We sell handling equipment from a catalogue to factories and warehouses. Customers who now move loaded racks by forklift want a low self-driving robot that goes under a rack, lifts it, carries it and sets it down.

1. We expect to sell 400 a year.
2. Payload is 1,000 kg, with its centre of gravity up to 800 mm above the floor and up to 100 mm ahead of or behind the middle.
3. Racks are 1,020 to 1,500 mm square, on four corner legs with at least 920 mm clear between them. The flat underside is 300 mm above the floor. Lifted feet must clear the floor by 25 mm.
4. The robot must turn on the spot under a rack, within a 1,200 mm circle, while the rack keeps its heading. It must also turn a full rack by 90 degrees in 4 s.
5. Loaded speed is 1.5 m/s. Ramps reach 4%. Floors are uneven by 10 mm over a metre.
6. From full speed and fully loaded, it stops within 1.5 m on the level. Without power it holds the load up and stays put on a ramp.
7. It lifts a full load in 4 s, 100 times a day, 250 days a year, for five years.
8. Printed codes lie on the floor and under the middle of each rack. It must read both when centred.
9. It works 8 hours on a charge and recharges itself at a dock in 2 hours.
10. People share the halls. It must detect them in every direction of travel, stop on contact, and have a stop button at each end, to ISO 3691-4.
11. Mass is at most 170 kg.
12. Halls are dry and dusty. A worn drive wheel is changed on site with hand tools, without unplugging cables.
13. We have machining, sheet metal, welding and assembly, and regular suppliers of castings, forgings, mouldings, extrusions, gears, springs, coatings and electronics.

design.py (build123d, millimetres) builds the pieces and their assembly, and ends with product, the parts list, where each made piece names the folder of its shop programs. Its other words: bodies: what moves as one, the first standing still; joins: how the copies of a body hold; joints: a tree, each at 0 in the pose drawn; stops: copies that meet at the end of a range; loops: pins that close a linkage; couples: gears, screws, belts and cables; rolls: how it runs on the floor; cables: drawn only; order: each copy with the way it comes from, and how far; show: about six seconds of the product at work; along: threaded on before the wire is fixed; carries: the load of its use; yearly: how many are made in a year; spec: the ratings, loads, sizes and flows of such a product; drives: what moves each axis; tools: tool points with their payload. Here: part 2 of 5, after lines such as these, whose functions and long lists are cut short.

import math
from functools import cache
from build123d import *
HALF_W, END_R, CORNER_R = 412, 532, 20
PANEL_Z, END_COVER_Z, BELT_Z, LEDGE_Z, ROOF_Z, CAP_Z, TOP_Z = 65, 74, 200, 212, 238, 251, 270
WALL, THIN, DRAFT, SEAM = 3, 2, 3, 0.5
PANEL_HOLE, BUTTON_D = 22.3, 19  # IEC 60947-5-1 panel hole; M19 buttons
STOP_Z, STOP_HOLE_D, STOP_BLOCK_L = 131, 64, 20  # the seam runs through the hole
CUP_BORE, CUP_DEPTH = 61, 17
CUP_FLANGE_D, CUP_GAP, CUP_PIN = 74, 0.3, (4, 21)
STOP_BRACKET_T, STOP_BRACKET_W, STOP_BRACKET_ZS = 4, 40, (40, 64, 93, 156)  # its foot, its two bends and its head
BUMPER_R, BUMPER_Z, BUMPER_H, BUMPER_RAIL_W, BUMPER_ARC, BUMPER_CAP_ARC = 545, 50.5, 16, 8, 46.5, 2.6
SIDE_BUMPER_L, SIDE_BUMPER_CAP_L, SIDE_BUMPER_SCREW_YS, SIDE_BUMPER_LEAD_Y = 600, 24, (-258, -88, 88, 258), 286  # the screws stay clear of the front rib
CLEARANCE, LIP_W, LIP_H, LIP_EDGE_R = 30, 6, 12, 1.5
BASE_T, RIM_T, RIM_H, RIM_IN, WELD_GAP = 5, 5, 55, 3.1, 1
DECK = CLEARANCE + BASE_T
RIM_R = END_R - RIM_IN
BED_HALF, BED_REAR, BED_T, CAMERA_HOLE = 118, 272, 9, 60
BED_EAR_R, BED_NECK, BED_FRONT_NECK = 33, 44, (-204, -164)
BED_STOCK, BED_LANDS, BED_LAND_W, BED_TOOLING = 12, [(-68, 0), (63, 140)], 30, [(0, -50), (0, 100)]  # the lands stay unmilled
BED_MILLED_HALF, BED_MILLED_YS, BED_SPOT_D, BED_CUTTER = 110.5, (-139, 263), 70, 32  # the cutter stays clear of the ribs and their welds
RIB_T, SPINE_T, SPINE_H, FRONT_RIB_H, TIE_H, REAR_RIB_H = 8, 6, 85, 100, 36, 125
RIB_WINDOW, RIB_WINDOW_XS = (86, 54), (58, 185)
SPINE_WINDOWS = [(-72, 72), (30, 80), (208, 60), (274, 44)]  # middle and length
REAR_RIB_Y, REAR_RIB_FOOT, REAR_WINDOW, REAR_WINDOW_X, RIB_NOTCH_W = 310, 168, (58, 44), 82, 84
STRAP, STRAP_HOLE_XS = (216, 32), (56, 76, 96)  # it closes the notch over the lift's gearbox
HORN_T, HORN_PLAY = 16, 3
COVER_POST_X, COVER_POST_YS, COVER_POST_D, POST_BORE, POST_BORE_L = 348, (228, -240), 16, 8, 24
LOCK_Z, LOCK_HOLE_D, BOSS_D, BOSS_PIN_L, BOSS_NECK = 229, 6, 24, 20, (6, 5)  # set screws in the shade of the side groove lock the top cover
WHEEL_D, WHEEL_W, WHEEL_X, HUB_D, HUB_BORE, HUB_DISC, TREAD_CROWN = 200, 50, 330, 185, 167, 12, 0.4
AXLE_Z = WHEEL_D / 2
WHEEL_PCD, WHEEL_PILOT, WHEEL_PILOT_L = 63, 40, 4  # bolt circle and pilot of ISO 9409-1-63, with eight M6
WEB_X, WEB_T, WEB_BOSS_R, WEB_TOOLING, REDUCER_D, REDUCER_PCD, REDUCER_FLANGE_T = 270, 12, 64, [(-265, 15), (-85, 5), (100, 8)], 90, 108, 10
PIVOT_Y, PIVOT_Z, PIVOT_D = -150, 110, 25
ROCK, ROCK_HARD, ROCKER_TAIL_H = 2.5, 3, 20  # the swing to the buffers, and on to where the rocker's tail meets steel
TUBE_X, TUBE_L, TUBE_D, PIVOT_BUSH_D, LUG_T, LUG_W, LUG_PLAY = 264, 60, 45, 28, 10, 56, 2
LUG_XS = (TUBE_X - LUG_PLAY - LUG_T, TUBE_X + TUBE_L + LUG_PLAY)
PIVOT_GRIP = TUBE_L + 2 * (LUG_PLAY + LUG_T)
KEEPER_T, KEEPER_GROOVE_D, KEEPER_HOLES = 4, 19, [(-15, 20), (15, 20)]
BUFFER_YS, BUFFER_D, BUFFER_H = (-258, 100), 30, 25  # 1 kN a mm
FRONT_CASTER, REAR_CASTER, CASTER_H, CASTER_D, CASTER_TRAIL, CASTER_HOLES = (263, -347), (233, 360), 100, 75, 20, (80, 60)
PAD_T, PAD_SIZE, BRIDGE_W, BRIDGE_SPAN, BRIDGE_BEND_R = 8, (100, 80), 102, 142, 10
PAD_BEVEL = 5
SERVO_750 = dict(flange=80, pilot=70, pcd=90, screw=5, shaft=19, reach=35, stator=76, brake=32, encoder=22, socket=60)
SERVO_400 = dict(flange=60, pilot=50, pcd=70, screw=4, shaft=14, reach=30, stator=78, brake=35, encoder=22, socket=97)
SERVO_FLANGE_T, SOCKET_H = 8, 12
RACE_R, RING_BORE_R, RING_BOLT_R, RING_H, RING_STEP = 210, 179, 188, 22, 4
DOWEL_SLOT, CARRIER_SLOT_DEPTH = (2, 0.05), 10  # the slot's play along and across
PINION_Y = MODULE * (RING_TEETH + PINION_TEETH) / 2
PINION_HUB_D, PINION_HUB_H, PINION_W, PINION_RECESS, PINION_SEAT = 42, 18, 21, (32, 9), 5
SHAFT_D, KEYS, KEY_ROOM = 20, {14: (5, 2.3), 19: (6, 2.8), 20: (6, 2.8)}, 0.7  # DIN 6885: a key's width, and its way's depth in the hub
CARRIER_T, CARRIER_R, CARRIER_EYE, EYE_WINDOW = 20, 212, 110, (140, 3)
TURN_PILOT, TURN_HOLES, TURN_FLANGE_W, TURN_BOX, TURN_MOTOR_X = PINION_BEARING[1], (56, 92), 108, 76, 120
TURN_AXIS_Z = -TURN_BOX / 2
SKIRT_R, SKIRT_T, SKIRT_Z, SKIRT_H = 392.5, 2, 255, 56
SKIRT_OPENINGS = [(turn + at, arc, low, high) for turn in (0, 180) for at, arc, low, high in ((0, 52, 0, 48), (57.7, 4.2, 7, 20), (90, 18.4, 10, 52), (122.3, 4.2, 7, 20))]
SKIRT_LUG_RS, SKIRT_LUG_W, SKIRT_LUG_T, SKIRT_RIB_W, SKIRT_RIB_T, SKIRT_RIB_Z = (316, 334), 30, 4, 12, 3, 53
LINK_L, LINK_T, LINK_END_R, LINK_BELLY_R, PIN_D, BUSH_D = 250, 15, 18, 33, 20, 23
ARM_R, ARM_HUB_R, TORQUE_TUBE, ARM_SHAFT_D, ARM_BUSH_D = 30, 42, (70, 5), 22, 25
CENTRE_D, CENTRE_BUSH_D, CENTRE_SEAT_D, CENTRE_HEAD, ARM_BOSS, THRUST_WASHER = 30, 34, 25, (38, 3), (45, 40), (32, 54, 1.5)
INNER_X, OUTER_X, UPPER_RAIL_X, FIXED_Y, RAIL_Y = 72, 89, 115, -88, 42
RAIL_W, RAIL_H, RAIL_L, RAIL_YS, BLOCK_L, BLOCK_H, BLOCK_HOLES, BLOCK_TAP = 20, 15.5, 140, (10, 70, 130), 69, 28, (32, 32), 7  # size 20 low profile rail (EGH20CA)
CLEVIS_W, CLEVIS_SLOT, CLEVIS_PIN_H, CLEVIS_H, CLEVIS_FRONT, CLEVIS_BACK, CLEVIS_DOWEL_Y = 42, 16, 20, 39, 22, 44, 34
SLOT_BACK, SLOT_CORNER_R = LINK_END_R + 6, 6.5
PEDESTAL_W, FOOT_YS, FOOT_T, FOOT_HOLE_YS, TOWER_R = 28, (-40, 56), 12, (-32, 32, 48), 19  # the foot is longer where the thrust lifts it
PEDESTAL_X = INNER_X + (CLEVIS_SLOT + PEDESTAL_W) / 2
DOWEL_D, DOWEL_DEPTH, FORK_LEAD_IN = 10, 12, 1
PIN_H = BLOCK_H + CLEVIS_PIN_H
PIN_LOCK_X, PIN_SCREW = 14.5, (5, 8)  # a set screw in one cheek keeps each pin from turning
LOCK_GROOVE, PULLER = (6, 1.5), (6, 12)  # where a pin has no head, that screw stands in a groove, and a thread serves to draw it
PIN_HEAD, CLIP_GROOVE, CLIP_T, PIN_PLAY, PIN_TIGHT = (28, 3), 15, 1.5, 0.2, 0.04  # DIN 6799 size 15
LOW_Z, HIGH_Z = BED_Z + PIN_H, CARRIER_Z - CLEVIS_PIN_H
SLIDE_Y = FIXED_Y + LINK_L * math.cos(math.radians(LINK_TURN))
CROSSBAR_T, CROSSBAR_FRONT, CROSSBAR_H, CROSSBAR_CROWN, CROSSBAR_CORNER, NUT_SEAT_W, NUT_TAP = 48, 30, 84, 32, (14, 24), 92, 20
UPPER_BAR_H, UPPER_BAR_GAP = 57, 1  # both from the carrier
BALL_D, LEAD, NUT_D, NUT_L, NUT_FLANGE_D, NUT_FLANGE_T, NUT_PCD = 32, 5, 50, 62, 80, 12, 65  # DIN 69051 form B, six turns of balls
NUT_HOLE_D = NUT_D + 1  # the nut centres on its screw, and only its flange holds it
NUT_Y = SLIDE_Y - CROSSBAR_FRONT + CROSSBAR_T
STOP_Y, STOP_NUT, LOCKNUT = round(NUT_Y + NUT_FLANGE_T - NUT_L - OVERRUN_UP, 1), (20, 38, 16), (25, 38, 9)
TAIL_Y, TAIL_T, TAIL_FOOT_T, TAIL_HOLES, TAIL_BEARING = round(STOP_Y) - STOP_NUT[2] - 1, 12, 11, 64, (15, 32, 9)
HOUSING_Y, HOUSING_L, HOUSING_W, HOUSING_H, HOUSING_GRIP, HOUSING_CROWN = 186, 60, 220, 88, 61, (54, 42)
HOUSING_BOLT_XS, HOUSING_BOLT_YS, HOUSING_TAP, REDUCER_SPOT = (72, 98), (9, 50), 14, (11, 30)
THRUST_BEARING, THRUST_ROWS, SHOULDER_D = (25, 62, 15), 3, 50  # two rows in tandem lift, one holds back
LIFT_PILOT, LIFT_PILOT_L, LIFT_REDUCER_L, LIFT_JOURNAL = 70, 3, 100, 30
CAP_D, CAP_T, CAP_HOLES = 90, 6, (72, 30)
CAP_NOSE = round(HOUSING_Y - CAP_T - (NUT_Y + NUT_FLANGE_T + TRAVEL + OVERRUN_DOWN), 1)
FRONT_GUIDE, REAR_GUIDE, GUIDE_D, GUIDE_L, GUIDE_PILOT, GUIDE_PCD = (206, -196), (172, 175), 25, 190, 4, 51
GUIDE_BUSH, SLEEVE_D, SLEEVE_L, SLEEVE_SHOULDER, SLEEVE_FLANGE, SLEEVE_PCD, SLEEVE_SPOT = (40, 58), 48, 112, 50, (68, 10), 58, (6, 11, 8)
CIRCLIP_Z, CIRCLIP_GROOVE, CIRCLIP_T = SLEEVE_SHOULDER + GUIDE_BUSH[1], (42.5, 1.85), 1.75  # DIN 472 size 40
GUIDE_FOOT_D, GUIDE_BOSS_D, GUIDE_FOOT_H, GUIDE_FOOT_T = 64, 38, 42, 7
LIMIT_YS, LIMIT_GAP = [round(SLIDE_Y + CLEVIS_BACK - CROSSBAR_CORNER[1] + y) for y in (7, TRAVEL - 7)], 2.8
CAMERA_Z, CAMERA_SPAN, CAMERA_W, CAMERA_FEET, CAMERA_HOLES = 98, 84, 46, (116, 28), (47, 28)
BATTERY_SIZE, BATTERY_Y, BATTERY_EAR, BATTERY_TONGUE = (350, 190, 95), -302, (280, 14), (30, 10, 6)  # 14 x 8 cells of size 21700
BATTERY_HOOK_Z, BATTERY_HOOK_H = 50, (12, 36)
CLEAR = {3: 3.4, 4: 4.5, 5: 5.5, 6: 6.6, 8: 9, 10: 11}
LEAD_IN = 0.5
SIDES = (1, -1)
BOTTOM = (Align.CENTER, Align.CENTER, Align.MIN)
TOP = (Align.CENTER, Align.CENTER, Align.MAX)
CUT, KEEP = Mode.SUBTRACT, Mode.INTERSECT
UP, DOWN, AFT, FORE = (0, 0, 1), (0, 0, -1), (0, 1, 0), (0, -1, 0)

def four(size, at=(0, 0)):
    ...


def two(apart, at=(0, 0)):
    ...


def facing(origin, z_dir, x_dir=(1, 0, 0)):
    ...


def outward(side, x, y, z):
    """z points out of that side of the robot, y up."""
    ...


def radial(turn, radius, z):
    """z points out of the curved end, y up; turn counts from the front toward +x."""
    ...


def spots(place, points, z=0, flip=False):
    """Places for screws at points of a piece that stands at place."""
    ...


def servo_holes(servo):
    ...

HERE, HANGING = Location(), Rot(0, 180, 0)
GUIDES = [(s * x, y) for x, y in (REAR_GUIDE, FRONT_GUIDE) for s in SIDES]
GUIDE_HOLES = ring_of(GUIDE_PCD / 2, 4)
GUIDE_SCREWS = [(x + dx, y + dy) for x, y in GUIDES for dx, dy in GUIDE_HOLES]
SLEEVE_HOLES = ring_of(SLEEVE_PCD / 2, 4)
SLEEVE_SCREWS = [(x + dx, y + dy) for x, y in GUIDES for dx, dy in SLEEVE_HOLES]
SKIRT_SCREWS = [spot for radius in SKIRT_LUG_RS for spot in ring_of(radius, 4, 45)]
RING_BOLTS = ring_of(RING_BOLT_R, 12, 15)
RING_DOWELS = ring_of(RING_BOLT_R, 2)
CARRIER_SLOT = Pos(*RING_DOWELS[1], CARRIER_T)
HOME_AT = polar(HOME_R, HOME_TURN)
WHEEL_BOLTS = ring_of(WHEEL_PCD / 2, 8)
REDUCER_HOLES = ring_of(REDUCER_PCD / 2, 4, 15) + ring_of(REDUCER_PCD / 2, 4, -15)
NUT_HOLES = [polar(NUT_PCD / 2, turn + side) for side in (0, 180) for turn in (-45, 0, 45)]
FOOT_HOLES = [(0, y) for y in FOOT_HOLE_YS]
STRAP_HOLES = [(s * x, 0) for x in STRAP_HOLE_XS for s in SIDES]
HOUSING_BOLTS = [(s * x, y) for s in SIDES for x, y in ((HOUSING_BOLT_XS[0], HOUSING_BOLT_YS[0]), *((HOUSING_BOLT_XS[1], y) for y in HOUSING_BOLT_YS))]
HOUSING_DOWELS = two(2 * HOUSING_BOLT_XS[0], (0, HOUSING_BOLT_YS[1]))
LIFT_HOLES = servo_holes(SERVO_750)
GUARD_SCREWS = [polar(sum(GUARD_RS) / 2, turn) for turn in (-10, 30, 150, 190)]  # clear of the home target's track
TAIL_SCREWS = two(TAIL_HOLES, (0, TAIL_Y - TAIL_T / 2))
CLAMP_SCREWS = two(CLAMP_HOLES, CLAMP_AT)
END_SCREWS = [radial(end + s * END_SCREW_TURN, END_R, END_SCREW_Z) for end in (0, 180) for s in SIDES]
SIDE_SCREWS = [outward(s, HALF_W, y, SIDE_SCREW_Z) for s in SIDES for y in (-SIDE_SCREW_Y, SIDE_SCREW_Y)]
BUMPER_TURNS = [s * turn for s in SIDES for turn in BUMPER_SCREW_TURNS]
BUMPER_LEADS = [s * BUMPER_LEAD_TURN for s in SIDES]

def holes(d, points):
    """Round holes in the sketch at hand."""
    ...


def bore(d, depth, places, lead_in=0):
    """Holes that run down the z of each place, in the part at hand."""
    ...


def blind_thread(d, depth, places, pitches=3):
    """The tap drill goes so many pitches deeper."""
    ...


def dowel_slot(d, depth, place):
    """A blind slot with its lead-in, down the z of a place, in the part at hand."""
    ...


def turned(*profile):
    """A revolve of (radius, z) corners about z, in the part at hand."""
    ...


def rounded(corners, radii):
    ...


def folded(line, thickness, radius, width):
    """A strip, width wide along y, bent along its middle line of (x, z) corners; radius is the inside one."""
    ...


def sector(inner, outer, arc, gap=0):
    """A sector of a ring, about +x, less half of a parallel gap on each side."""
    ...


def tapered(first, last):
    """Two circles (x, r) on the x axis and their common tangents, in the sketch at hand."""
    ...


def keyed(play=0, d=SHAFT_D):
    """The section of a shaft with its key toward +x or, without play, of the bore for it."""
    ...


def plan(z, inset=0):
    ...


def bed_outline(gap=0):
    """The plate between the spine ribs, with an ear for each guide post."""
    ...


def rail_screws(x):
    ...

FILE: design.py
def make_lift_bed():
    """All the seats of the lift lie on this one plate, and are milled together in the welded chassis."""
    front, rear = BED_MILLED_YS
    with BuildPart() as bed:
        with BuildSketch():
            add(bed_outline(0.2))
            holes(8, [(s * PEDESTAL_X, FIXED_Y + y) for s in SIDES for y in FOOT_HOLE_YS] + [(x, HOUSING_Y + y) for x, y in HOUSING_BOLTS])
            holes(DOWEL_D, two(2 * PEDESTAL_X, (0, FIXED_Y)) + [(x, HOUSING_Y + y) for x, y in HOUSING_DOWELS])
            holes(6, TAIL_SCREWS)
            holes(5, rail_screws(OUTER_X) + four(CAMERA_FEET) + GUIDE_SCREWS)
        extrude(amount=BED_STOCK)
        with BuildSketch(Plane.XY.offset(BED_T)):
            with Locations((0, (front + rear) / 2)):
                RectangleRounded(2 * BED_MILLED_HALF, rear - front, BED_CUTTER / 2)
            for start, end in BED_LANDS:
                with Locations((0, (start + end) / 2)):
                    Rectangle(BED_LAND_W, end - start, mode=CUT)
            with Locations(*GUIDES):
                Circle(BED_SPOT_D / 2)
        extrude(amount=BED_STOCK, mode=CUT)
        bore(GUIDE_D, BED_T, spots(HERE, GUIDES, BED_T), LEAD_IN)
        bore(CAMERA_HOLE, BED_STOCK, [Pos(0, 0, BED_STOCK)])
        bore(CLEAR[8], BED_STOCK, spots(HERE, BED_TOOLING, BED_STOCK))
    return bed.part


def hoop(outer_inset, inner_inset, height):
    """A band round the chassis; its ends meet at the rear."""
    with BuildPart() as band:
        with BuildSketch():
            add(plan(0, outer_inset))
            add(plan(0, inner_inset), mode=CUT)
            Rectangle(WELD_GAP, 2 * END_R, align=(Align.CENTER, Align.MIN), mode=CUT)
        extrude(amount=height)
    return band.part


def make_lip_bar():
    with BuildPart() as bar:
        add(hoop(RIM_IN - LIP_W, RIM_IN, LIP_H))
        fillet([e for e in bar.edges() if e.bounding_box().size.Z < 0.01 and e.length > 2 * LIP_W], LIP_EDGE_R)
    return bar.part


def make_rim():
    down = Pos(0, 0, -DECK)
    ends = lambda turns: [radial(end + turn, END_R, BUMPER_Z) for turn in turns for end in (0, 180)]
    sides = lambda ys: [outward(s, HALF_W, s * y, BUMPER_Z) for y in ys for s in SIDES]
    with BuildPart() as rim:
        add(hoop(RIM_IN, RIM_IN + RIM_T, RIM_H))
        bore(5, 3 * WALL, [down * place for place in SIDE_SCREWS + END_SCREWS])
        bore(4, 3 * WALL, [down * place for place in ends(BUMPER_TURNS) + sides(SIDE_BUMPER_SCREW_YS)])
        bore(CLEAR[5], 3 * WALL, [down * place for place in ends(BUMPER_LEADS) + sides([SIDE_BUMPER_LEAD_Y])])
    return rim.part


def over_bed(width, at=0):
    """The notch by which a rib crosses the bed, in the sketch at hand."""
    with Locations((at, 0)):
        Rectangle(width, 2 * (BED_STOCK - BASE_T), mode=CUT)


def make_spine_rib():
    """From the front rib to the rear one; x is the robot's y. The shaft of the arms goes in through the first window, and a crossbar pin through the round hole."""
    start = PIVOT_Y + RIB_T / 2
    with BuildPart() as rib:
        with BuildSketch():
            with Locations((start, 0)):
                Rectangle(REAR_RIB_Y - start, SPINE_H, align=(Align.MIN, Align.MIN))
            over_bed(BED_NECK, REAR_GUIDE[1])
            holes(12, [(y, LOW_Z - DECK) for y in LIMIT_YS])
            holes(PIN_D + 2, [(SLIDE_Y, LOW_Z - DECK)])
            for y, length in SPINE_WINDOWS:
                with Locations((y, SPINE_H / 2 + 4)):
                    SlotOverall(length, 40, mode=CUT)
        extrude(amount=SPINE_T)
    return rib.part


def make_front_rib():
    """It carries the inner pivot lugs, and runs on under the rockers to the outer ones and the rim."""
    end = HALF_W - RIM_IN - RIM_T
    half = [(end, 0), (end, TIE_H), (LUG_XS[0], TIE_H), (LUG_XS[0], FRONT_RIB_H)]
    with BuildPart() as rib:
        with BuildSketch():
            Polygon(*half, *((-x, z) for x, z in half[::-1]), align=None)
            over_bed(2 * BED_HALF)
            with Locations(*((s * x, FRONT_RIB_H / 2) for x in RIB_WINDOW_XS for s in SIDES)):
                SlotOverall(*RIB_WINDOW, mode=CUT)
        extrude(amount=RIB_T)
    return rib.part


def make_battery_hook():
    """On the front rib, in line with a spine; x is the robot's y."""
    root, tip = PIVOT_Y - RIB_T / 2, BATTERY_Y + BATTERY_SIZE[1] / 2 + 1
    with BuildPart() as hook:
        with BuildSketch():
            add(rounded([(tip, 0), (root, 0), (root, BATTERY_HOOK_H[1]), (tip, BATTERY_HOOK_H[0])], [2, 0, 0, 5]))
        extrude(amount=SPINE_T)
    return hook.part


def hard_swing(y):
    """How far a rocker rises or sinks at y, from level to a hard stop."""
    return round((y - PIVOT_Y) * math.sin(math.radians(ROCK_HARD)), 1)


# A rocker's tail swings between the top of a caster bridge and a horn of the rear rib
ROCKER_TAIL_Y = REAR_RIB_Y + RIB_T + 3
ROCKER_TAIL_Z = CASTER_H + PAD_T + hard_swing(ROCKER_TAIL_Y)
HORN_Z = ROCKER_TAIL_Z + ROCKER_TAIL_H + hard_swing(REAR_RIB_Y + RIB_T)
STRAP_Z = DECK + REAR_RIB_H - STRAP[1] / 2


def make_rear_rib():
    """The rear axle: it reaches over both caster bridges, and the spines end on it. The lift's gearbox is lowered into its notch."""
    seat, horn = CASTER_H + PAD_T - DECK, HORN_Z - DECK
    bridge, post, tip, notch = REAR_CASTER[0] - BRIDGE_W / 2, WEB_X - HORN_PLAY, WEB_X + WEB_T, RIB_NOTCH_W / 2
    half = [(REAR_RIB_FOOT, 0), (REAR_RIB_FOOT, seat / 2), (bridge, seat - PAD_T), (bridge, seat), (post, seat), (post, horn), (tip, horn), (tip, horn + HORN_T), (post - HORN_T, horn + HORN_T),
            (post - 2 * HORN_T, seat + 26), (STRAP[0] / 2 + 20, REAR_RIB_H), (notch, REAR_RIB_H), (notch, LOW_Z - DECK)]
    radii = [0, 20, 0, 0, 0, 2, 0, 4, 6, 15, 40, 2, 0]
    with BuildPart() as rib:
        with BuildSketch():
            add(rounded(half + [(-x, z) for x, z in half[::-1]], radii + radii[::-1]))
            holes(RIB_NOTCH_W, [(0, LOW_Z - DECK)])
            holes(8, [(x, STRAP_Z - DECK) for x, _ in STRAP_HOLES])
            with Locations(*two(2 * REAR_WINDOW_X, (0, LOW_Z - DECK))):
                SlotOverall(*REAR_WINDOW, rotation=90, mode=CUT)
        extrude(amount=RIB_T)
    return rib.part


def make_rib_strap():
    with BuildPart() as strap:
        with BuildSketch():
            RectangleRounded(*STRAP, 5)
            holes(CLEAR[8], STRAP_HOLES)
        extrude(amount=RIB_T)
    return strap.part


def make_stop_bracket():
    """Welded inside the rim, so that a blow on the stop button goes into the chassis; x points outward from the button's seat."""
    t, (foot, low, high, head) = STOP_BRACKET_T, STOP_BRACKET_ZS
    rim = math.sqrt((RIM_R - RIM_T) ** 2 - (STOP_BRACKET_W / 2) ** 2) - (END_R - CUP_DEPTH - THIN)
    with BuildPart() as bracket:
        add(folded([(rim - t / 2, foot), (rim - t / 2, low), (-t / 2, high), (-t / 2, head)], t, t, STOP_BRACKET_W))
        bore(PANEL_HOLE, t, [outward(1, 0, 0, STOP_Z)])
        bore(CUP_PIN[0] + 0.2, t, [outward(1, 0, 0, STOP_Z - CUP_PIN[1])])
    return bracket.part


def make_caster_bridge():
    """x is the robot's y."""
    x, top = (BRIDGE_SPAN + PAD_T) / 2, CASTER_H - DECK
    with BuildPart() as bridge:
        add(folded([(-x, 0), (-x, top + PAD_T / 2), (x, top + PAD_T / 2), (x, 0)], PAD_T, BRIDGE_BEND_R, BRIDGE_W))
        bore(8, PAD_T, spots(HERE, four(CASTER_HOLES[::-1]), top + PAD_T))
    return bridge.part


def make_pivot_lug():
    foot = DECK - PIVOT_Z
    with BuildPart() as lug:
        with BuildSketch():
            add(rounded([(-LUG_W / 2, foot), (LUG_W / 2, foot), (LUG_W / 2, 30), (-LUG_W / 2, 30)], [0, 0, 8, 8]))
            with Locations((0, foot)):
                Rectangle(RIB_T + 0.4, 2 * TIE_H, mode=CUT)
            holes(6, KEEPER_HOLES)
        extrude(amount=LUG_T)
        bore(PIVOT_D, LUG_T, [Pos(0, 0, LUG_T)], LEAD_IN)
    return lug.part

def make_cover_post():
    """It stands in a hole of the base plate; the set screw's thread points along +x."""
    r, top = COVER_POST_D / 2, ROOF_Z - CLEARANCE
    with BuildPart() as post:
        turned((0, 0), (r, 0), (r, top), (0, top))
        bore(POST_BORE, POST_BORE_L, [Pos(0, 0, top)], LEAD_IN)
        bore(4, r, [outward(1, r, 0, LOCK_Z - CLEARANCE)])
    return post.part


# ---------------------------------------------------------------- rockers, wheels and casters


def buffer_pad(y):
    """Height over the axle of the rocker's lower edge where, at the end of its swing, it meets the buffer at y."""
    return round(DECK + BUFFER_H - AXLE_Z + (abs(y - PIVOT_Y) + BUFFER_D / 2) * math.sin(math.radians(ROCK)), 1)


def make_rocker_web():
    """About the axle; x is the robot's y. Its nose stands on the whole length of the caster's pad, between the bolts."""
    pivot, pad, low = PIVOT_Z - AXLE_Z, CASTER_H + PAD_T - AXLE_Z, ROCKER_TAIL_Z - AXLE_Z
    (front, rear), caster, tail, flat = BUFFER_YS, FRONT_CASTER[1], ROCKER_TAIL_Y, REAR_RIB_Y - 16
    nose, heel = caster - PAD_SIZE[0] / 2 + 8, caster + PAD_SIZE[0] / 2 + 4
    corners = [(tail, low), (tail, low + ROCKER_TAIL_H), (flat, low + ROCKER_TAIL_H), (0, 36), (PIVOT_Y, pivot + 38), (heel - 10, pad + 38), (nose, pad + 12), (nose, pad), (heel, pad),
               (front - 20, buffer_pad(front)), (front + 20, buffer_pad(front)), (PIVOT_Y - 16, pivot - 33), (PIVOT_Y + 24, pivot - 33), (-20, -55), (20, buffer_pad(rear)),
               (rear + 20, buffer_pad(rear)), (rear + 50, 2), (flat, low)]
    with BuildPart() as web:
        with BuildSketch():
            add(rounded(corners, [0, 0, 0, 0, 60, 60, 8, 0, 4, 8, 8, 15, 40, 0, 0, 8, 40]))
            Circle(WEB_BOSS_R)
            holes(6, REDUCER_HOLES)
            holes(CLEAR[8], WEB_TOOLING)
            holes(TUBE_D + 0.4, [(PIVOT_Y, pivot)])
            holes(REDUCER_D, [(0, 0)])
        extrude(amount=WEB_T)
    return web.part


def make_caster_pad():
    """Its long upper edges are bevelled: at the left rocker's hard stop, the outer one passes the contact block of the front stop button."""
    side = PAD_SIZE[1] / 2
    with BuildPart() as pad:
        with BuildSketch():
            RectangleRounded(*PAD_SIZE, 8)
            holes(8, four(CASTER_HOLES))
        extrude(amount=PAD_T)
        with BuildSketch(Plane.YZ):
            Polygon((side, PAD_T - PAD_BEVEL), (side, PAD_T), (side - PAD_BEVEL, PAD_T), align=None)
            mirror(about=Plane.YZ)
        extrude(amount=PAD_SIZE[0] / 2, both=True, mode=CUT)
    return pad.part


def make_pivot_tube():
    inner, outer = PIVOT_BUSH_D / 2, TUBE_D / 2
    with BuildPart() as tube:
        turned((inner + LEAD_IN, 0), (outer, 0), (outer, TUBE_L), (inner + LEAD_IN, TUBE_L), (inner, TUBE_L - LEAD_IN), (inner, LEAD_IN))
    return tube.part


def make_pivot_pin():
    r, groove = PIVOT_D / 2 - 0.025, PIVOT_GRIP + KEEPER_T + 0.15
    with BuildPart() as pin:
        turned((0, 0), (r - 1, 0), (r, 1), (r, PIVOT_GRIP), (KEEPER_GROOVE_D / 2, PIVOT_GRIP), (KEEPER_GROOVE_D / 2, groove), (r, groove), (r, groove + 4), (r - 1, groove + 5), (0, groove + 5))
    return pin.part


def make_keeper_plate():
    with BuildPart() as keeper:
        with BuildSketch():
            with Locations((0, KEEPER_GROOVE_D / 2 + 0.2)):
                RectangleRounded(50, 20, 2, align=(Align.CENTER, Align.MIN))
            holes(CLEAR[6], KEEPER_HOLES)
        extrude(amount=KEEPER_T)
    return keeper.part


def make_wheel_hub():
    rim, dish, pilot, disc = HUB_D / 2, HUB_BORE / 2, WHEEL_PILOT / 2, WHEEL_W - HUB_DISC
    with BuildPart() as hub:
        turned((dish + 1, 0), (rim, 0), (rim, WHEEL_W), (pilot, WHEEL_W), (pilot, disc + LEAD_IN), (pilot + LEAD_IN, disc), (dish - 6, disc), (dish, disc - 6), (dish, 1))
        bore(CLEAR[6], HUB_DISC, spots(HERE, WHEEL_BOLTS, WHEEL_W))
    return hub.part


def make_tyre():
    inner, outer = HUB_D / 2, WHEEL_D / 2
    with BuildPart() as tyre:
        turned((inner, 0), (outer - 2, 0), (outer - TREAD_CROWN, 4), (outer, WHEEL_W / 2), (outer - TREAD_CROWN, WHEEL_W - 4), (outer - 2, WHEEL_W), (inner, WHEEL_W))
    return tyre.part


def make_caster_plate():
    with BuildPart() as plate:
        with BuildSketch():
            RectangleRounded(CASTER_HOLES[0] + 20, CASTER_HOLES[1] + 20, 8)
            holes(CLEAR[8], four(CASTER_HOLES))
        extrude(amount=-6)
        turned((0, -6), (26, -6), (26, -10), (30, -12), (26, -14), (26, -16), (0, -16))
    return plate.part


def make_caster_fork():
    axle = (CASTER_TRAIL, CASTER_D / 2 - CASTER_H)
    with BuildPart() as fork:
        turned((26.05, -7), (38, -7), (38, -22), (0, -22), (0, -16.05), (26.05, -16.05), (26.05, -14.03), (30.1, -12), (26.05, -9.97))
        with BuildSketch(Plane.YZ):
            add(rounded([(-26, -21), (axle[0] - 14, axle[1] - 16), (axle[0] + 16, axle[1] - 16), (axle[0] + 16, -21)], [0, 12, 12]))
            holes(15.1, [axle])
        extrude(amount=7.5, both=True)
    return fork.part


def make_caster_wheels():
    r = CASTER_D / 2
    half = [(7.5, 8), (r - 2, 8), (r, 10), (r, 30), (r - 2, 32), (26, 32), (24, 28), (0, 28)]
    with BuildPart() as wheels:
        turned(*half, *((x, -z) for x, z in half[::-1]))
    return wheels.part


def make_buffer():
    with BuildPart() as buffer:
        turned((0, -BASE_T), (3, -BASE_T), (3, 0), (BUFFER_D / 2, 0), (BUFFER_D / 2, BUFFER_H), (0, BUFFER_H))
    return buffer.part


# ---------------------------------------------------------------- servos and reducers; the shaft points along +z


def servo_section(servo):
    """Square, with its corners relieved for the flange screws."""
    with BuildSketch() as outline:
        Rectangle(servo["flange"], servo["flange"])
        Rectangle(*[servo["pcd"] - 2.4 * servo["screw"]] * 2, rotation=45, mode=KEEP)
    return outline.sketch.face()


def servo_sockets(servo):
    """The mouths of the socket for motor and brake, and of that for the encoder."""
    return [facing((0, servo["flange"] / 2 + SOCKET_H, -z), AFT) for z in (servo["socket"], servo["stator"] + servo["brake"] + 10)]


def servo_socket(mouth):
    with Locations(mouth * Pos(0, 0, -SOCKET_H)):
        Box(18, 18, 4, align=BOTTOM)
        Cylinder(7, SOCKET_H, align=BOTTOM)


def make_stator(servo):
    with BuildPart() as stator:
        with BuildSketch():
            RectangleRounded(servo["flange"], servo["flange"], 5)
            holes(CLEAR[servo["screw"]], servo_holes(servo))
        extrude(amount=-SERVO_FLANGE_T)
        extrude(servo_section(servo), servo["stator"], dir=DOWN)
        turned((0, 0), (servo["pilot"] / 2 - 0.02, 0), (servo["pilot"] / 2 - 0.02, 2), (servo["pilot"] / 2 - 0.5, 2.5), (0, 2.5))
        if servo["socket"] < servo["stator"]:
            servo_socket(servo_sockets(servo)[0])
        bore(servo["shaft"] + 0.1, 2 * servo["stator"], [Pos(0, 0, 3)])
        bore(0.58 * servo["flange"], servo["stator"] - 28, [Pos(0, 0, -14)])
    return stator.part


def make_rotor(servo):
    """Shaft, magnets, brake disc and encoder disc."""
    r, magnets, disc = servo["shaft"] / 2, 0.28 * servo["flange"], 0.36 * servo["flange"]
    brake, encoder = -servo["stator"] - 6, -servo["stator"] - servo["brake"] - 8
    with BuildPart() as rotor:
        extrude(Pos(0, 0, 3) * keyed(0.02, servo["shaft"]), servo["reach"] - 3, dir=UP)
        turned((0, 3), (r, 3), (r, -14.05), (magnets, -14.05), (magnets, 14.05 - servo["stator"]), (r, 14.05 - servo["stator"]),
               (r, brake), (disc, brake), (disc, brake - 4), (r, brake - 4), (r, encoder), (magnets, encoder), (magnets, encoder - 2), (0, encoder - 2))
    return rotor.part


def make_brake(servo):
    with BuildPart() as brake:
        extrude(Pos(0, 0, -servo["stator"]) * servo_section(servo), servo["brake"], dir=DOWN)
        if servo["socket"] > servo["stator"]:
            servo_socket(servo_sockets(servo)[0])
        bore(servo["shaft"] + 2, servo["brake"], [Pos(0, 0, -servo["stator"])])
        bore(0.76 * servo["flange"], 4.6, [Pos(0, 0, -servo["stator"] - 5.7)])
    return brake.part


def make_encoder(servo):
    front = -servo["stator"] - servo["brake"]
    with BuildPart() as encoder:
        extrude(Pos(0, 0, front) * servo_section(servo), servo["encoder"], dir=DOWN)
        chamfer(encoder.faces().sort_by(Axis.Z)[0].edges(), 3)
        servo_socket(servo_sockets(servo)[1])
        bore(0.66 * servo["flange"], 14, [Pos(0, 0, front)])
    return encoder.part


def motor_seat(servo, face):
    """Pilot, threads and room for the input hub, in the reducer at hand; face is where the motor stands."""
    inward = face * Rot(180, 0, 0)
    bore(servo["pilot"], 3, [inward], LEAD_IN)
    bore(servo["shaft"] + 14.1, servo["reach"] + 3.05, [inward])
    bore(servo["screw"], 9.5, spots(inward, servo_holes(servo)))


def make_sun(servo):
    """A reducer's input: the keyed hub on the motor's shaft."""
    r = servo["shaft"] / 2
    with BuildPart() as sun:
        turned((r + LEAD_IN, 3.5), (r + 7, 3.5), (r + 7, servo["reach"] + 3), (0, servo["reach"] + 3), (0, 4), (r, 4))
        extrude(keyed(0, servo["shaft"]), servo["reach"] + 0.5, dir=UP, mode=CUT)
    return sun.part


WHEEL_FACE = WHEEL_X + WHEEL_W / 2 - HUB_DISC - WEB_X + REDUCER_FLANGE_T


def make_wheel_reducer():
    with BuildPart() as case:
        r = REDUCER_D / 2 - 0.015
        turned((0, 0), (REDUCER_PCD / 2 + 7, 0), (REDUCER_PCD / 2 + 7, REDUCER_FLANGE_T), (r, REDUCER_FLANGE_T), (r, WHEEL_FACE - 8), (r - 1, WHEEL_FACE - 7), (40.05, WHEEL_FACE - 7),
               (40.05, WHEEL_FACE - 12), (42.05, WHEEL_FACE - 12), (42.05, WHEEL_FACE - 20.05), (34.05, WHEEL_FACE - 20.05), (34.05, 38.05), (0, 38.05))
        motor_seat(SERVO_750, HERE)
        bore(CLEAR[6], REDUCER_FLANGE_T, spots(HERE, REDUCER_HOLES, REDUCER_FLANGE_T))
    return case.part


def make_wheel_flange():
    """The wheel reducer's planet carrier and output flange."""
    pilot, tip = WHEEL_PILOT / 2 - 0.015, WHEEL_FACE + WHEEL_PILOT_L
    with BuildPart() as flange:
        turned((0, 38.5), (34, 38.5), (34, WHEEL_FACE - 20), (42, WHEEL_FACE - 20), (42, WHEEL_FACE - 12.05), (40, WHEEL_FACE - 12.05), (40, WHEEL_FACE), (pilot, WHEEL_FACE),
               (pilot, tip - LEAD_IN), (pilot - LEAD_IN, tip), (0, tip))
        bore(6, 12, spots(HERE, WHEEL_BOLTS, WHEEL_FACE))
    return flange.part


def make_lift_reducer():
    """Both flanges are those of the motor; the ball screw's end enters its hollow output."""
    size, pilot, nose = SERVO_750["flange"], LIFT_PILOT / 2 - 0.015, LIFT_REDUCER_L + LIFT_PILOT_L
    with BuildPart() as case:
        turned((0, 0), (size / 2 - 1, 0), (size / 2 - 1, LIFT_REDUCER_L), (pilot, LIFT_REDUCER_L), (pilot, nose), (0, nose))
        with BuildSketch(Plane.XY, Plane.XY.offset(LIFT_REDUCER_L - 16)):
            RectangleRounded(size, size, 5)
        extrude(amount=16)
        motor_seat(SERVO_750, HERE)
        bore(6, 12, spots(HERE, LIFT_HOLES, LIFT_REDUCER_L))
        bore(60.1, 26.1, [Pos(0, 0, 64.55)])
        bore(35.1, nose - 60, [Pos(0, 0, nose)])
    return case.part


def make_lift_shaft():
    nose = LIFT_REDUCER_L + LIFT_PILOT_L
    with BuildPart() as shaft:
        turned((0, 38.5), (30, 38.5), (30, 64.5), (17.5, 64.5), (17.5, nose), (0, nose))
        extrude(Pos(0, 0, nose) * keyed(), LIFT_JOURNAL + 2, dir=DOWN, mode=CUT)
        bore(SHAFT_D, 1, [Pos(0, 0, nose)], LEAD_IN)
    return shaft.part


TURN_MOTOR = facing((TURN_MOTOR_X, 0, TURN_AXIS_Z), (-1, 0, 0), (0, 0, -1))


def make_turn_reducer():
    """A planetary stage in line with the motor, then a hypoid stage; about its output, with the flange's face at z = 0."""
    with BuildPart() as case:
        with BuildSketch():
            RectangleRounded(TURN_BOX, TURN_FLANGE_W, 6)
            holes(CLEAR[6], four(TURN_HOLES))
        extrude(amount=-8)
        Cylinder(TURN_PILOT / 2 - 0.015, 3, align=BOTTOM)
        Box(TURN_BOX, TURN_BOX, TURN_BOX, align=TOP)
        with Locations((0, 0, TURN_AXIS_Z)):
            Box(TURN_MOTOR_X, TURN_BOX - 10, TURN_BOX - 10, align=(Align.MIN, Align.CENTER, Align.CENTER))
        motor_seat(SERVO_400, TURN_MOTOR)
        bore(20, TURN_MOTOR_X, [TURN_MOTOR * Pos(0, 0, TURN_MOTOR_X)])
        bore(28.1, 12, [Pos(0, 0, 3)])
        bore(48.1, 56.1, [Pos(0, 0, -7.95)])
    return case.part


def make_turn_sun():
    tip = TURN_MOTOR_X - 25
    with BuildPart() as sun:
        add(make_sun(SERVO_400))
        turned((0, SERVO_400["reach"] + 3), (9, SERVO_400["reach"] + 3), (9, tip - 17), (6, tip), (0, tip))
    return sun.part


TURN_SHAFT_TOP = PINION_SEAT + PINION_HUB_H + PINION_W - PINION_RECESS[1] - 0.5


def make_turn_shaft():
    with BuildPart() as shaft:
        turned((0, -64), (24, -64), (24, -8), (14, -8), (14, PINION_SEAT), (0, PINION_SEAT))
        extrude(keyed(0.02), TURN_SHAFT_TOP, dir=UP)
        bore(6, 16, [Pos(0, 0, TURN_SHAFT_TOP)])
    return shaft.part


# ---------------------------------------------------------------- lift


def make_link():
    with BuildPart() as link:
        with BuildSketch():
            tapered((-LINK_L / 2, LINK_END_R), (0, LINK_BELLY_R))
            tapered((0, LINK_BELLY_R), (LINK_L / 2, LINK_END_R))
        extrude(amount=LINK_T)
        bore(BUSH_D, LINK_T, spots(HERE, two(LINK_L), LINK_T), LEAD_IN)
        bore(CENTRE_BUSH_D, LINK_T, [Pos(0, 0, LINK_T)], LEAD_IN)
    return link.part


def make_lift_arm():
    """An inner link; the torque tube is welded to the hub round its lower bore."""
    with BuildPart() as arm:
        with BuildSketch():
            tapered((-LINK_L / 2, ARM_R), (0, LINK_BELLY_R))
            tapered((0, LINK_BELLY_R), (LINK_L / 2, LINK_END_R))
            with Locations((-LINK_L / 2, 0)):
                Circle(ARM_HUB_R)
            Circle(ARM_BOSS[0] / 2 + 0.2, mode=CUT)
        extrude(amount=LINK_T)
        fillet([e for e in arm.edges().filter_by(Axis.Z) if -LINK_L / 2 < e.center().X < ARM_HUB_R - LINK_L / 2], 20)
        bore(ARM_BUSH_D, LINK_T, [Pos(-LINK_L / 2, 0, LINK_T)], LEAD_IN)
        bore(BUSH_D, LINK_T, [Pos(LINK_L / 2, 0, LINK_T)], LEAD_IN)
    return arm.part


TORQUE_TUBE_L = 2 * INNER_X - LINK_T


def make_torque_tube():
    outer, wall = TORQUE_TUBE
    return make_ring(outer - 2 * wall, outer, TORQUE_TUBE_L)


def make_arm_boss():
    """Welded into an arm; the long seat of the centre pin."""
    (d, length), seat = ARM_BOSS, CENTRE_SEAT_D / 2
    with BuildPart() as boss:
        turned((seat, 0), (d / 2, 0), (d / 2, length), (seat + LEAD_IN, length), (seat, length - LEAD_IN))
    return boss.part


def make_arm_pedestal():
    (front, rear), top = FOOT_YS, PIN_H + TOWER_R
    with BuildPart() as pedestal:
        with BuildSketch(Plane.YZ):
            add(rounded([(rear, 0), (rear, FOOT_T), (TOWER_R, FOOT_T), (TOWER_R, PIN_H), (-TOWER_R, PIN_H), (-TOWER_R, FOOT_T), (front, FOOT_T), (front, 0)], [0, 0, 6.5, 0, 0, 6.5]))
            with Locations((0, PIN_H)):
                Circle(TOWER_R)
        extrude(amount=PEDESTAL_W / 2, both=True)
        bore(ARM_SHAFT_D, PEDESTAL_W / 2, [outward(s, PEDESTAL_W / 2, 0, PIN_H) for s in SIDES], LEAD_IN)
        bore(PIN_SCREW[0], TOWER_R, [Pos(0, 0, top)])
        bore(CLEAR[8], PIN_H, spots(HERE, FOOT_HOLES, flip=True))
        bore(DOWEL_D, DOWEL_DEPTH, spots(HERE, [(0, 0)], flip=True), LEAD_IN)
    return pedestal.part


def grooved_pin(d, length, locks):
    """A headless pin that hangs from z = 0, with a groove for a set screw at each depth in locks, in the part at hand."""
    r, (width, depth) = d / 2 - 0.015, LOCK_GROOVE
    grooves = [corner for z in locks for corner in ((r, width / 2 - z), (d / 2 - depth, width / 2 - z), (d / 2 - depth, -width / 2 - z), (r, -width / 2 - z))]
    turned((0, 0), (r - LEAD_IN, 0), (r, -LEAD_IN), *grooves, (r, 1 - length), (r - 1, -length), (0, -length))
    blind_thread(*PULLER, [HERE])


ARM_SHAFT_L = 2 * PEDESTAL_X + PEDESTAL_W
ARM_SHAFT_LOCKS, CROSSBAR_PIN_LOCKS = (PEDESTAL_W / 2, ARM_SHAFT_L - PEDESTAL_W / 2), (CLEVIS_W / 2 - PIN_LOCK_X,)


def make_arm_shaft():
    """It stands in both pedestals, and runs through the torque tube."""
    with BuildPart() as shaft:
        grooved_pin(ARM_SHAFT_D, ARM_SHAFT_L, ARM_SHAFT_LOCKS)
    return shaft.part


def make_crossbar_pin():
    """Pushed in by hand, flush with its fork."""
    with BuildPart() as pin:
        grooved_pin(PIN_D, CLEVIS_W, CROSSBAR_PIN_LOCKS)
    return pin.part


def fork_slot(x=0):
    """For a link's end, about its pin; open toward -y."""
    with BuildSketch() as outline:
        with Locations((x, SLOT_BACK)):
            RectangleRounded(CLEVIS_SLOT, CROSSBAR_FRONT + SLOT_BACK + 10, SLOT_CORNER_R, align=(Align.CENTER, Align.MAX))
    return outline.sketch.face()


def cut_fork(part, x, top):
    """A slot with a lead-in along its upper edge, in the part at hand."""
    extrude(Pos(0, 0, top) * fork_slot(x), UPPER_BAR_H, dir=DOWN, mode=CUT)
    chamfer([e for e in part.edges() if abs(e.center().Z - top) < 0.01 and abs(e.center().X - x) < CLEVIS_SLOT / 2 + 0.01 and e.center().Y < SLOT_BACK + 0.01], FORK_LEAD_IN)


def make_fixed_clevis():
    """It hangs under the carrier, z downward."""
    with BuildPart() as clevis:
        with Locations((0, -CLEVIS_FRONT, 0)):
            Box(CLEVIS_W, CLEVIS_FRONT + CLEVIS_BACK, CLEVIS_H, align=(Align.CENTER, Align.MIN, Align.MIN))
        cut_fork(clevis, 0, CLEVIS_H)
        bore(PIN_D, CLEVIS_W / 2, [outward(s, CLEVIS_W / 2, 0, CLEVIS_PIN_H) for s in SIDES], LEAD_IN)
        bore(PIN_SCREW[0], CLEVIS_H - CLEVIS_PIN_H, [Pos(PIN_LOCK_X, 0, CLEVIS_H)])
        bore(CLEAR[5], CLEVIS_H, spots(HERE, four(BLOCK_HOLES), CLEVIS_H))
        bore(DOWEL_D, DOWEL_DEPTH, spots(HERE, [(0, CLEVIS_DOWEL_Y)], flip=True), LEAD_IN)
    return clevis.part


CENTRE_GRIP = OUTER_X - INNER_X + PIN_PLAY


def make_clevis_pin():
    """Pushed in by hand."""
    r, (head_d, head_t), groove = PIN_D / 2 - 0.015, PIN_HEAD, CLEVIS_W + PIN_PLAY
    tip = groove + CLIP_T + 0.1 + 3
    with BuildPart() as pin:
        turned((0, -head_t), (head_d / 2 - LEAD_IN, -head_t), (head_d / 2, LEAD_IN - head_t), (head_d / 2, 0), (r, 0), (r, groove), (CLIP_GROOVE / 2, groove),
               (CLIP_GROOVE / 2, groove + CLIP_T + 0.1), (r, groove + CLIP_T + 0.1), (r, tip - 1), (r - 1, tip), (0, tip))
    return pin.part


def make_centre_pin():
    """Free in the outer link's bush, and pressed into the arm's boss up to its shoulder, on the bench."""
    r, seat, (head_d, head_t), tip = CENTRE_D / 2 - 0.025, (CENTRE_SEAT_D + PIN_TIGHT) / 2, CENTRE_HEAD, CENTRE_GRIP + ARM_BOSS[1]
    with BuildPart() as pin:
        turned((0, -head_t), (head_d / 2 - LEAD_IN, -head_t), (head_d / 2, LEAD_IN - head_t), (head_d / 2, 0), (r, 0), (r, CENTRE_GRIP - LEAD_IN), (r - LEAD_IN, CENTRE_GRIP),
               (seat, CENTRE_GRIP), (seat, tip - 1), (seat - 1, tip), (0, tip))
    return pin.part


def make_clip():
    """Open toward -y."""
    with BuildPart() as clip:
        with BuildSketch():
            Circle(14.5)
            Circle(CLIP_GROOVE / 2, mode=CUT)
            Polygon((-6.3, 0), (-6.3, -6), (-9, -15), (9, -15), (6.3, -6), (6.3, 0), align=None, mode=CUT)
        extrude(amount=CLIP_T)
    return clip.part


def rail_section(play=0):
    half = [(RAIL_W / 2 + play, -play), (RAIL_W / 2 + play, 7), (RAIL_W / 2 - 2 + play, 9), (RAIL_W / 2 - 2 + play, 11 - play / 2), (RAIL_W / 2 + play, 13 - play / 2), (RAIL_W / 2 + play, RAIL_H + play)]
    return Plane.XZ * rounded(half + [(-x, z) for x, z in half[::-1]], [])


def make_rail():
    with BuildPart() as rail:
        extrude(rail_section(), RAIL_L, dir=AFT)
        tops = spots(HERE, [(0, y) for y in RAIL_YS], RAIL_H)
        bore(CLEAR[5], RAIL_H, tops)
        bore(9.5, 8.5, tops)
    return rail.part


def make_rail_block():
    with BuildPart() as block:
        with Locations((0, 0, BLOCK_H)):
            Box(CLEVIS_W, BLOCK_L - 20, BLOCK_H - 6, align=TOP)
        with Locations((0, 0, BLOCK_H - 1)):
            Box(CLEVIS_W - 1, BLOCK_L, BLOCK_H - 7, align=TOP)
        extrude(rail_section(0.03), BLOCK_L, both=True, mode=CUT)
        bore(5, BLOCK_TAP, spots(HERE, four(BLOCK_HOLES), BLOCK_H))
    return block.part


def crossbar_section():
    """Seen along the screw, about its axis."""
    end, low, high = OUTER_X + CLEVIS_W / 2, -CLEVIS_PIN_H, CLEVIS_H - CLEVIS_PIN_H
    knee = end - CLEVIS_W - 6
    half = [(CROSSBAR_CROWN, -CROSSBAR_H / 2), (knee, low), (end, low), (end, high), (knee, high), (CROSSBAR_CROWN, CROSSBAR_H / 2)]
    radii = [20, 11, 0, 0, 11, 20]
    return rounded(half + [(-x, z) for x, z in half[::-1]], radii + radii[::-1])


def crossbar_corner(side):
    """What is cut off behind a fork, so that its side ends between the two end switches."""
    end, (across, along) = OUTER_X + CLEVIS_W / 2, CROSSBAR_CORNER
    return rounded([(side * end, CLEVIS_BACK - along), (side * end, CLEVIS_BACK), (side * (end - across), CLEVIS_BACK)], [])


NUT_SEAT = facing((0, NUT_Y - SLIDE_Y, 0), AFT, (-1, 0, 0))


def make_crossbar():
    """A yoke on the two lower rail blocks, about its pins. The nut's threads are blind and start on the rear face, which the thrust bends into compression."""
    end, high = OUTER_X + CLEVIS_W / 2, CLEVIS_H - CLEVIS_PIN_H
    with BuildPart() as bar:
        extrude(facing((0, -CROSSBAR_FRONT, 0), FORE) * crossbar_section(), CROSSBAR_FRONT + CLEVIS_BACK, dir=AFT)
        with Locations(NUT_SEAT):
            Box(NUT_SEAT_W, CROSSBAR_H, CLEVIS_BACK, align=BOTTOM, mode=CUT)
        for s in SIDES:
            extrude(crossbar_corner(s), CLEVIS_H, both=True, mode=CUT)
            cut_fork(bar, s * OUTER_X, high)
            bore(PIN_D, CLEVIS_W + 1, [outward(s, end, 0, 0)], LEAD_IN)
            bore(PIN_SCREW[0], high, [Pos(s * (OUTER_X + PIN_LOCK_X), 0, high)])
            bore(CLEAR[5], CLEVIS_H, spots(HERE, four(BLOCK_HOLES, (s * OUTER_X, 0)), high))
        bore(NUT_HOLE_D, CROSSBAR_T, [NUT_SEAT], LEAD_IN)
        blind_thread(8, NUT_TAP, spots(NUT_SEAT, NUT_HOLES))
    return bar.part


def upper_bar_plan():
    end, inner = UPPER_RAIL_X + CLEVIS_W / 2, INNER_X - CLEVIS_W / 2
    half = [(inner, SLOT_BACK - 4), (inner, -CLEVIS_FRONT), (end, -CLEVIS_FRONT), (end, CLEVIS_FRONT), (INNER_X + CLEVIS_W / 2, CLEVIS_BACK)]
    radii = [8.5, 0, 3, 3, 20]
    return rounded(half + [(-x, y) for x, y in half[::-1]], radii + radii[::-1])


def make_upper_crossbar():
    """About its pins, with z downward from the carrier. Its blocks run outside the forks, so that the pins lie close under the carrier."""
    end, shoulder = UPPER_RAIL_X + CLEVIS_W / 2, INNER_X + CLEVIS_W / 2
    with BuildPart() as bar:
        extrude(Pos(0, 0, UPPER_BAR_GAP) * upper_bar_plan(), UPPER_BAR_H - UPPER_BAR_GAP, dir=UP)
        for s in SIDES:
            with Locations((s * (end + shoulder) / 2, 0)):
                Box(end - shoulder, 2 * CLEVIS_BACK, BLOCK_H, align=BOTTOM, mode=CUT)
            cut_fork(bar, s * INNER_X, UPPER_BAR_H)
            bore(PIN_D, end - shoulder + CLEVIS_W, [outward(s, end, 0, CLEVIS_PIN_H)])
            bore(PIN_SCREW[0], CLEVIS_FRONT, [facing((s * (INNER_X - PIN_LOCK_X), -CLEVIS_FRONT, CLEVIS_PIN_H), FORE)])
            bore(CLEAR[5], UPPER_BAR_H, spots(HERE, four(BLOCK_HOLES, (s * UPPER_RAIL_X, 0)), UPPER_BAR_H))
    return bar.part


def make_ball_nut():
    with BuildPart() as nut:
        with BuildSketch():
            Circle(NUT_FLANGE_D / 2)
            Rectangle(NUT_FLANGE_D, 62, mode=KEEP)
            holes(CLEAR[8], NUT_HOLES)
        extrude(amount=NUT_FLANGE_T)
        Cylinder(NUT_D / 2 - 0.015, NUT_L - NUT_FLANGE_T, align=TOP)
        bore(BALL_D + 0.1, NUT_L, [Pos(0, 0, NUT_FLANGE_T)])
    return nut.part


THRUST_L = THRUST_ROWS * THRUST_BEARING[2]
TAIL_SEAT, STOP_SEAT = TAIL_Y - 2 - HOUSING_Y, STOP_Y - HOUSING_Y


def make_ball_screw():
    """z = 0 is the shoulder at the thrust bearings."""
    tail, seat = TAIL_BEARING[0] / 2 + 0.005, THRUST_BEARING[0] / 2
    with BuildPart() as screw:
        turned((0, TAIL_SEAT - 10), (tail - LEAD_IN, TAIL_SEAT - 10), (tail, TAIL_SEAT - 9.5), (tail, TAIL_SEAT), (STOP_NUT[0] / 2, TAIL_SEAT), (STOP_NUT[0] / 2, STOP_SEAT), (BALL_D / 2, STOP_SEAT),
               (BALL_D / 2, 0), (seat, 0), (seat, THRUST_L + 11), (0, THRUST_L + 11))
        extrude(keyed(0.02), HOUSING_L - LIFT_PILOT_L + LIFT_JOURNAL, dir=UP)
    return screw.part


def make_locknut(thread, outer, height):
    """One holds the thrust bearings. The other is the lift's upper hard stop, whose force stays within the screw."""
    with BuildPart() as nut:
        with BuildSketch():
            Circle(outer / 2)
            Circle(thread / 2, mode=CUT)
            with PolarLocations(outer / 2, 4):
                Rectangle(4, 5, mode=CUT)
        extrude(amount=height)
    return nut.part


def housing_section():
    """About the screw's axis, y up."""
    foot, top = HOUSING_CROWN
    half = [(HOUSING_W / 2, -PIN_H), (HOUSING_W / 2, HOUSING_GRIP - PIN_H), (foot, HOUSING_GRIP - PIN_H), (top, HOUSING_H - PIN_H)]
    return rounded(half + [(-x, y) for x, y in half[::-1]], [0, 0, 11, 3, 3, 11])

def make_screw_housing():
    """Thrust bearings in front, the reducer behind; the heads of its screws lie under the bearing cap."""
    ahead, behind = facing((0, 0, PIN_H), FORE), facing((0, HOUSING_L, PIN_H), AFT)
    with BuildPart() as housing:
        extrude(ahead * housing_section(), HOUSING_L, dir=AFT)
        bore(THRUST_BEARING[1], THRUST_L, [ahead], LEAD_IN)
        bore(SHOULDER_D, HOUSING_L, [ahead])
        bore(LIFT_PILOT, LIFT_PILOT_L + 1, [behind], LEAD_IN)
        blind_thread(6, HOUSING_TAP, spots(ahead, four(CAP_HOLES)))
        bore(CLEAR[6], HOUSING_L, spots(ahead, LIFT_HOLES))
        bore(*REDUCER_SPOT, spots(ahead, LIFT_HOLES))
        bore(CLEAR[8], HOUSING_GRIP, spots(HERE, HOUSING_BOLTS, HOUSING_GRIP))
        bore(DOWEL_D, DOWEL_DEPTH, spots(HERE, HOUSING_DOWELS, flip=True), LEAD_IN)
    return housing.part


def make_bearing_cap():
    """Its nose is the lift's lower hard stop."""
    top = CAP_T + CAP_NOSE
    with BuildPart() as cap:
        turned((23, 0), (CAP_D / 2, 0), (CAP_D / 2, CAP_T), (23, CAP_T), (23, top - LEAD_IN), (23 - LEAD_IN, top), (17, top), (17, 1.5), (23, 1.5))
        bore(CLEAR[6], CAP_T, spots(HERE, four(CAP_HOLES), CAP_T))
    return cap.part


def make_tail_bracket():
    """About the screw's axis, y up. The bearing floats in it."""
    half = [(TAIL_HOLES / 2 + 9, -PIN_H), (TAIL_HOLES / 2 + 9, TAIL_FOOT_T - PIN_H), (22, TAIL_FOOT_T - PIN_H), (22, 0)]
    with BuildPart() as bracket:
        with BuildSketch():
            add(rounded(half + [(-x, y) for x, y in half[::-1]], [0, 0, 4.5, 0, 0, 4.5]))
            Circle(22)
        extrude(amount=TAIL_T)
        bore(TAIL_BEARING[1], TAIL_T, [Pos(0, 0, TAIL_T)], LEAD_IN)
        bore(CLEAR[6], TAIL_FOOT_T + 1, [facing((x, -PIN_H, TAIL_T / 2), FORE) for x, _ in two(TAIL_HOLES)])
    return bracket.part


def make_guide_post():
    r = GUIDE_D / 2
    with BuildPart() as post:
        turned((0, 0), (r - 1, 0), (r, 1), (r, GUIDE_L - 1), (r - 1, GUIDE_L), (0, GUIDE_L))
    return post.part


def make_guide_foot():
    seat, boss = GUIDE_D / 2 - 0.025, GUIDE_BOSS_D / 2
    with BuildPart() as foot:
        turned((seat, 0), (GUIDE_FOOT_D / 2, 0), (GUIDE_FOOT_D / 2, GUIDE_FOOT_T), (boss + 1, GUIDE_FOOT_T), (boss, GUIDE_FOOT_T + 1), (boss, GUIDE_FOOT_H - 1), (boss - 1, GUIDE_FOOT_H),
               (seat + LEAD_IN, GUIDE_FOOT_H), (seat, GUIDE_FOOT_H - LEAD_IN))
        bore(CLEAR[5], GUIDE_FOOT_T, spots(HERE, GUIDE_HOLES, GUIDE_FOOT_T))
    return foot.part


def make_guide_bush():
    r, (outer, length) = GUIDE_D / 2 + 0.02, GUIDE_BUSH
    with BuildPart() as bush:
        turned((r + 1, 0), (outer / 2 - 1, 0), (outer / 2, 1), (outer / 2, length - 1), (outer / 2 - 1, length), (r + 1, length), (r, length - 1), (r, 1))
    return bush.part


def make_guide_sleeve():
    """It hangs under the carrier by its flange, z downward."""
    (flange_d, flange_t), r, way, seat, shoulder = SLEEVE_FLANGE, SLEEVE_D / 2, GUIDE_D / 2 + 1.5, GUIDE_BUSH[0] / 2, SLEEVE_SHOULDER
    groove, flank = CIRCLIP_GROOVE[0] / 2, CIRCLIP_Z + CIRCLIP_GROOVE[1]
    with BuildPart() as sleeve:
        turned((way, 0), (flange_d / 2, 0), (flange_d / 2, flange_t), (r + 1, flange_t), (r, flange_t + 1), (r, SLEEVE_L), (seat + LEAD_IN, SLEEVE_L), (seat, SLEEVE_L - LEAD_IN),
               (seat, flank), (groove, flank), (groove, CIRCLIP_Z), (seat, CIRCLIP_Z), (seat, shoulder), (way, shoulder))
        bore(5, flange_t, spots(HERE, SLEEVE_HOLES, flange_t))
    return sleeve.part


def make_circlip():
    """For a bore; open toward -y, between two eyes."""
    r = CIRCLIP_GROOVE[0] / 2
    eyes = two(12, (0, 5 - r))
    with BuildPart() as clip:
        with BuildSketch():
            Circle(r)
            holes(2 * r - 6, [(0, -0.9)])
            with Locations(*eyes):
                Circle(3.4)
            holes(2.5, eyes)
            Rectangle(6, 2 * r, align=(Align.CENTER, Align.MAX), mode=CUT)
        extrude(amount=CIRCLIP_T)
    return clip.part


def carrier_outline():
    """A disc under the slewing ring, a tab for the turntable's drive, and four arms; the first is wider for the cable clamp, and the front ones for their guides."""
    tip, tab = SKIRT_LUG_RS[1] + 11, PINION_Y + TURN_FLANGE_W / 2 + 3
    with BuildSketch() as outline:
        Circle(CARRIER_R)
        for k, knees in enumerate((((316, -54), (298, 32)), ((298, -32), (298, 32)), ((312, -42), (312, 30)), ((312, -30), (312, 42)))):
            add(Rot(0, 0, 45 + 90 * k) * rounded([(150, -66), knees[0], (tip, -13), (tip, 13), knees[1], (150, 66)], [0, 20, 8, 8, 20]))
        add(rounded([(54, 150), (54, tab), (-98, tab), (-98, PINION_Y + 16), (-50, PINION_Y - 32), (-50, 150)], [0, 10, 12, 15, 30]))
        fillet([v for v in outline.vertices() if abs(math.hypot(v.X, v.Y) - CARRIER_R) < 0.01 and abs(v.Y) > 1], 12)
    return outline.sketch.face()


def make_carrier():
    """From precision-milled plate, which is flat enough for the ring and the rails as sold."""
    hole, spot, depth = SLEEVE_SPOT
    with BuildPart() as carrier:
        with BuildSketch():
            add(carrier_outline())
            Circle(CARRIER_EYE / 2, mode=CUT)
            holes(5, rail_screws(UPPER_RAIL_X) + [spot for at in two(2 * OUTER_X, (0, FIXED_Y)) for spot in four(BLOCK_HOLES, at)])
            holes(8, RING_BOLTS)
            holes(DOWEL_D, RING_DOWELS[:1] + two(2 * OUTER_X, (0, FIXED_Y - CLEVIS_DOWEL_Y)))
            holes(GUIDE_D + 3, GUIDES)
            holes(hole, SLEEVE_SCREWS)
            holes(5, SKIRT_SCREWS)
            holes(6, four(TURN_HOLES, (0, PINION_Y)))
            holes(4, [(x, PINION_Y + y) for x, y in GUARD_SCREWS] + CLAMP_SCREWS)
            holes(12, [HOME_AT])
        extrude(amount=CARRIER_T)
        bore(TURN_PILOT, CARRIER_T, [Pos(0, PINION_Y, CARRIER_T)], LEAD_IN)
        bore(spot, depth, spots(HERE, SLEEVE_SCREWS, CARRIER_T))
        dowel_slot(DOWEL_D, CARRIER_SLOT_DEPTH, CARRIER_SLOT)
    return carrier.part


def make_eye_window():
    """Taped onto the carrier: the upper camera looks through it, and nothing falls into the lift."""
    with BuildPart() as window:
        Cylinder(EYE_WINDOW[0] / 2, EYE_WINDOW[1], align=BOTTOM)
    return window.part


def make_skirt():
    with BuildPart() as skirt:
        with BuildSketch():
            Circle(SKIRT_R)
            Circle(SKIRT_R - SKIRT_T, mode=CUT)
        extrude(amount=SKIRT_H)
        for middle, arc, low, high in SKIRT_OPENINGS:
            extrude(Pos(0, 0, low) * Rot(0, 0, middle) * sector(SKIRT_R - 20, SKIRT_R + 20, arc), high - low, dir=UP, mode=CUT)
    return skirt.part


def make_skirt_rib():
    """A quarter of the ring that stiffens the narrow bands over the skirt's openings."""
    outer = SKIRT_R - SKIRT_T - 0.1
    with BuildPart() as rib:
        extrude(sector(outer - SKIRT_RIB_W, outer, 90, WELD_GAP), SKIRT_RIB_T, dir=UP)
    return rib.part


def make_skirt_lug():
    with BuildPart() as lug:
        with BuildSketch():
            with Locations((SKIRT_LUG_RS[0] - 9, 0)):
                RectangleRounded(SKIRT_R, SKIRT_LUG_W, 5, align=(Align.MIN, Align.CENTER))
            Circle(SKIRT_R - SKIRT_T - 0.1, mode=KEEP)
            holes(CLEAR[5], [(r, 0) for r in SKIRT_LUG_RS])
        extrude(amount=SKIRT_LUG_T)
    return lug.part


# ---------------------------------------------------------------- turntable


def make_slewing_race():
    """The fixed inner ring; the row of balls is drawn as a ridge."""
    mid, r = (RING_H + RING_STEP) / 2, RACE_R - 0.05
    with BuildPart() as race:
        turned((RING_BORE_R, 0), (r, 0), (r, mid - 4), (r + 4, mid), (r, mid + 4), (r, RING_H), (RING_BORE_R, RING_H))
        bore(CLEAR[8], RING_H, spots(HERE, RING_BOLTS, RING_H))
        bore(DOWEL_D, DOWEL_DEPTH, spots(HERE, RING_DOWELS, flip=True), LEAD_IN)
    return race.part
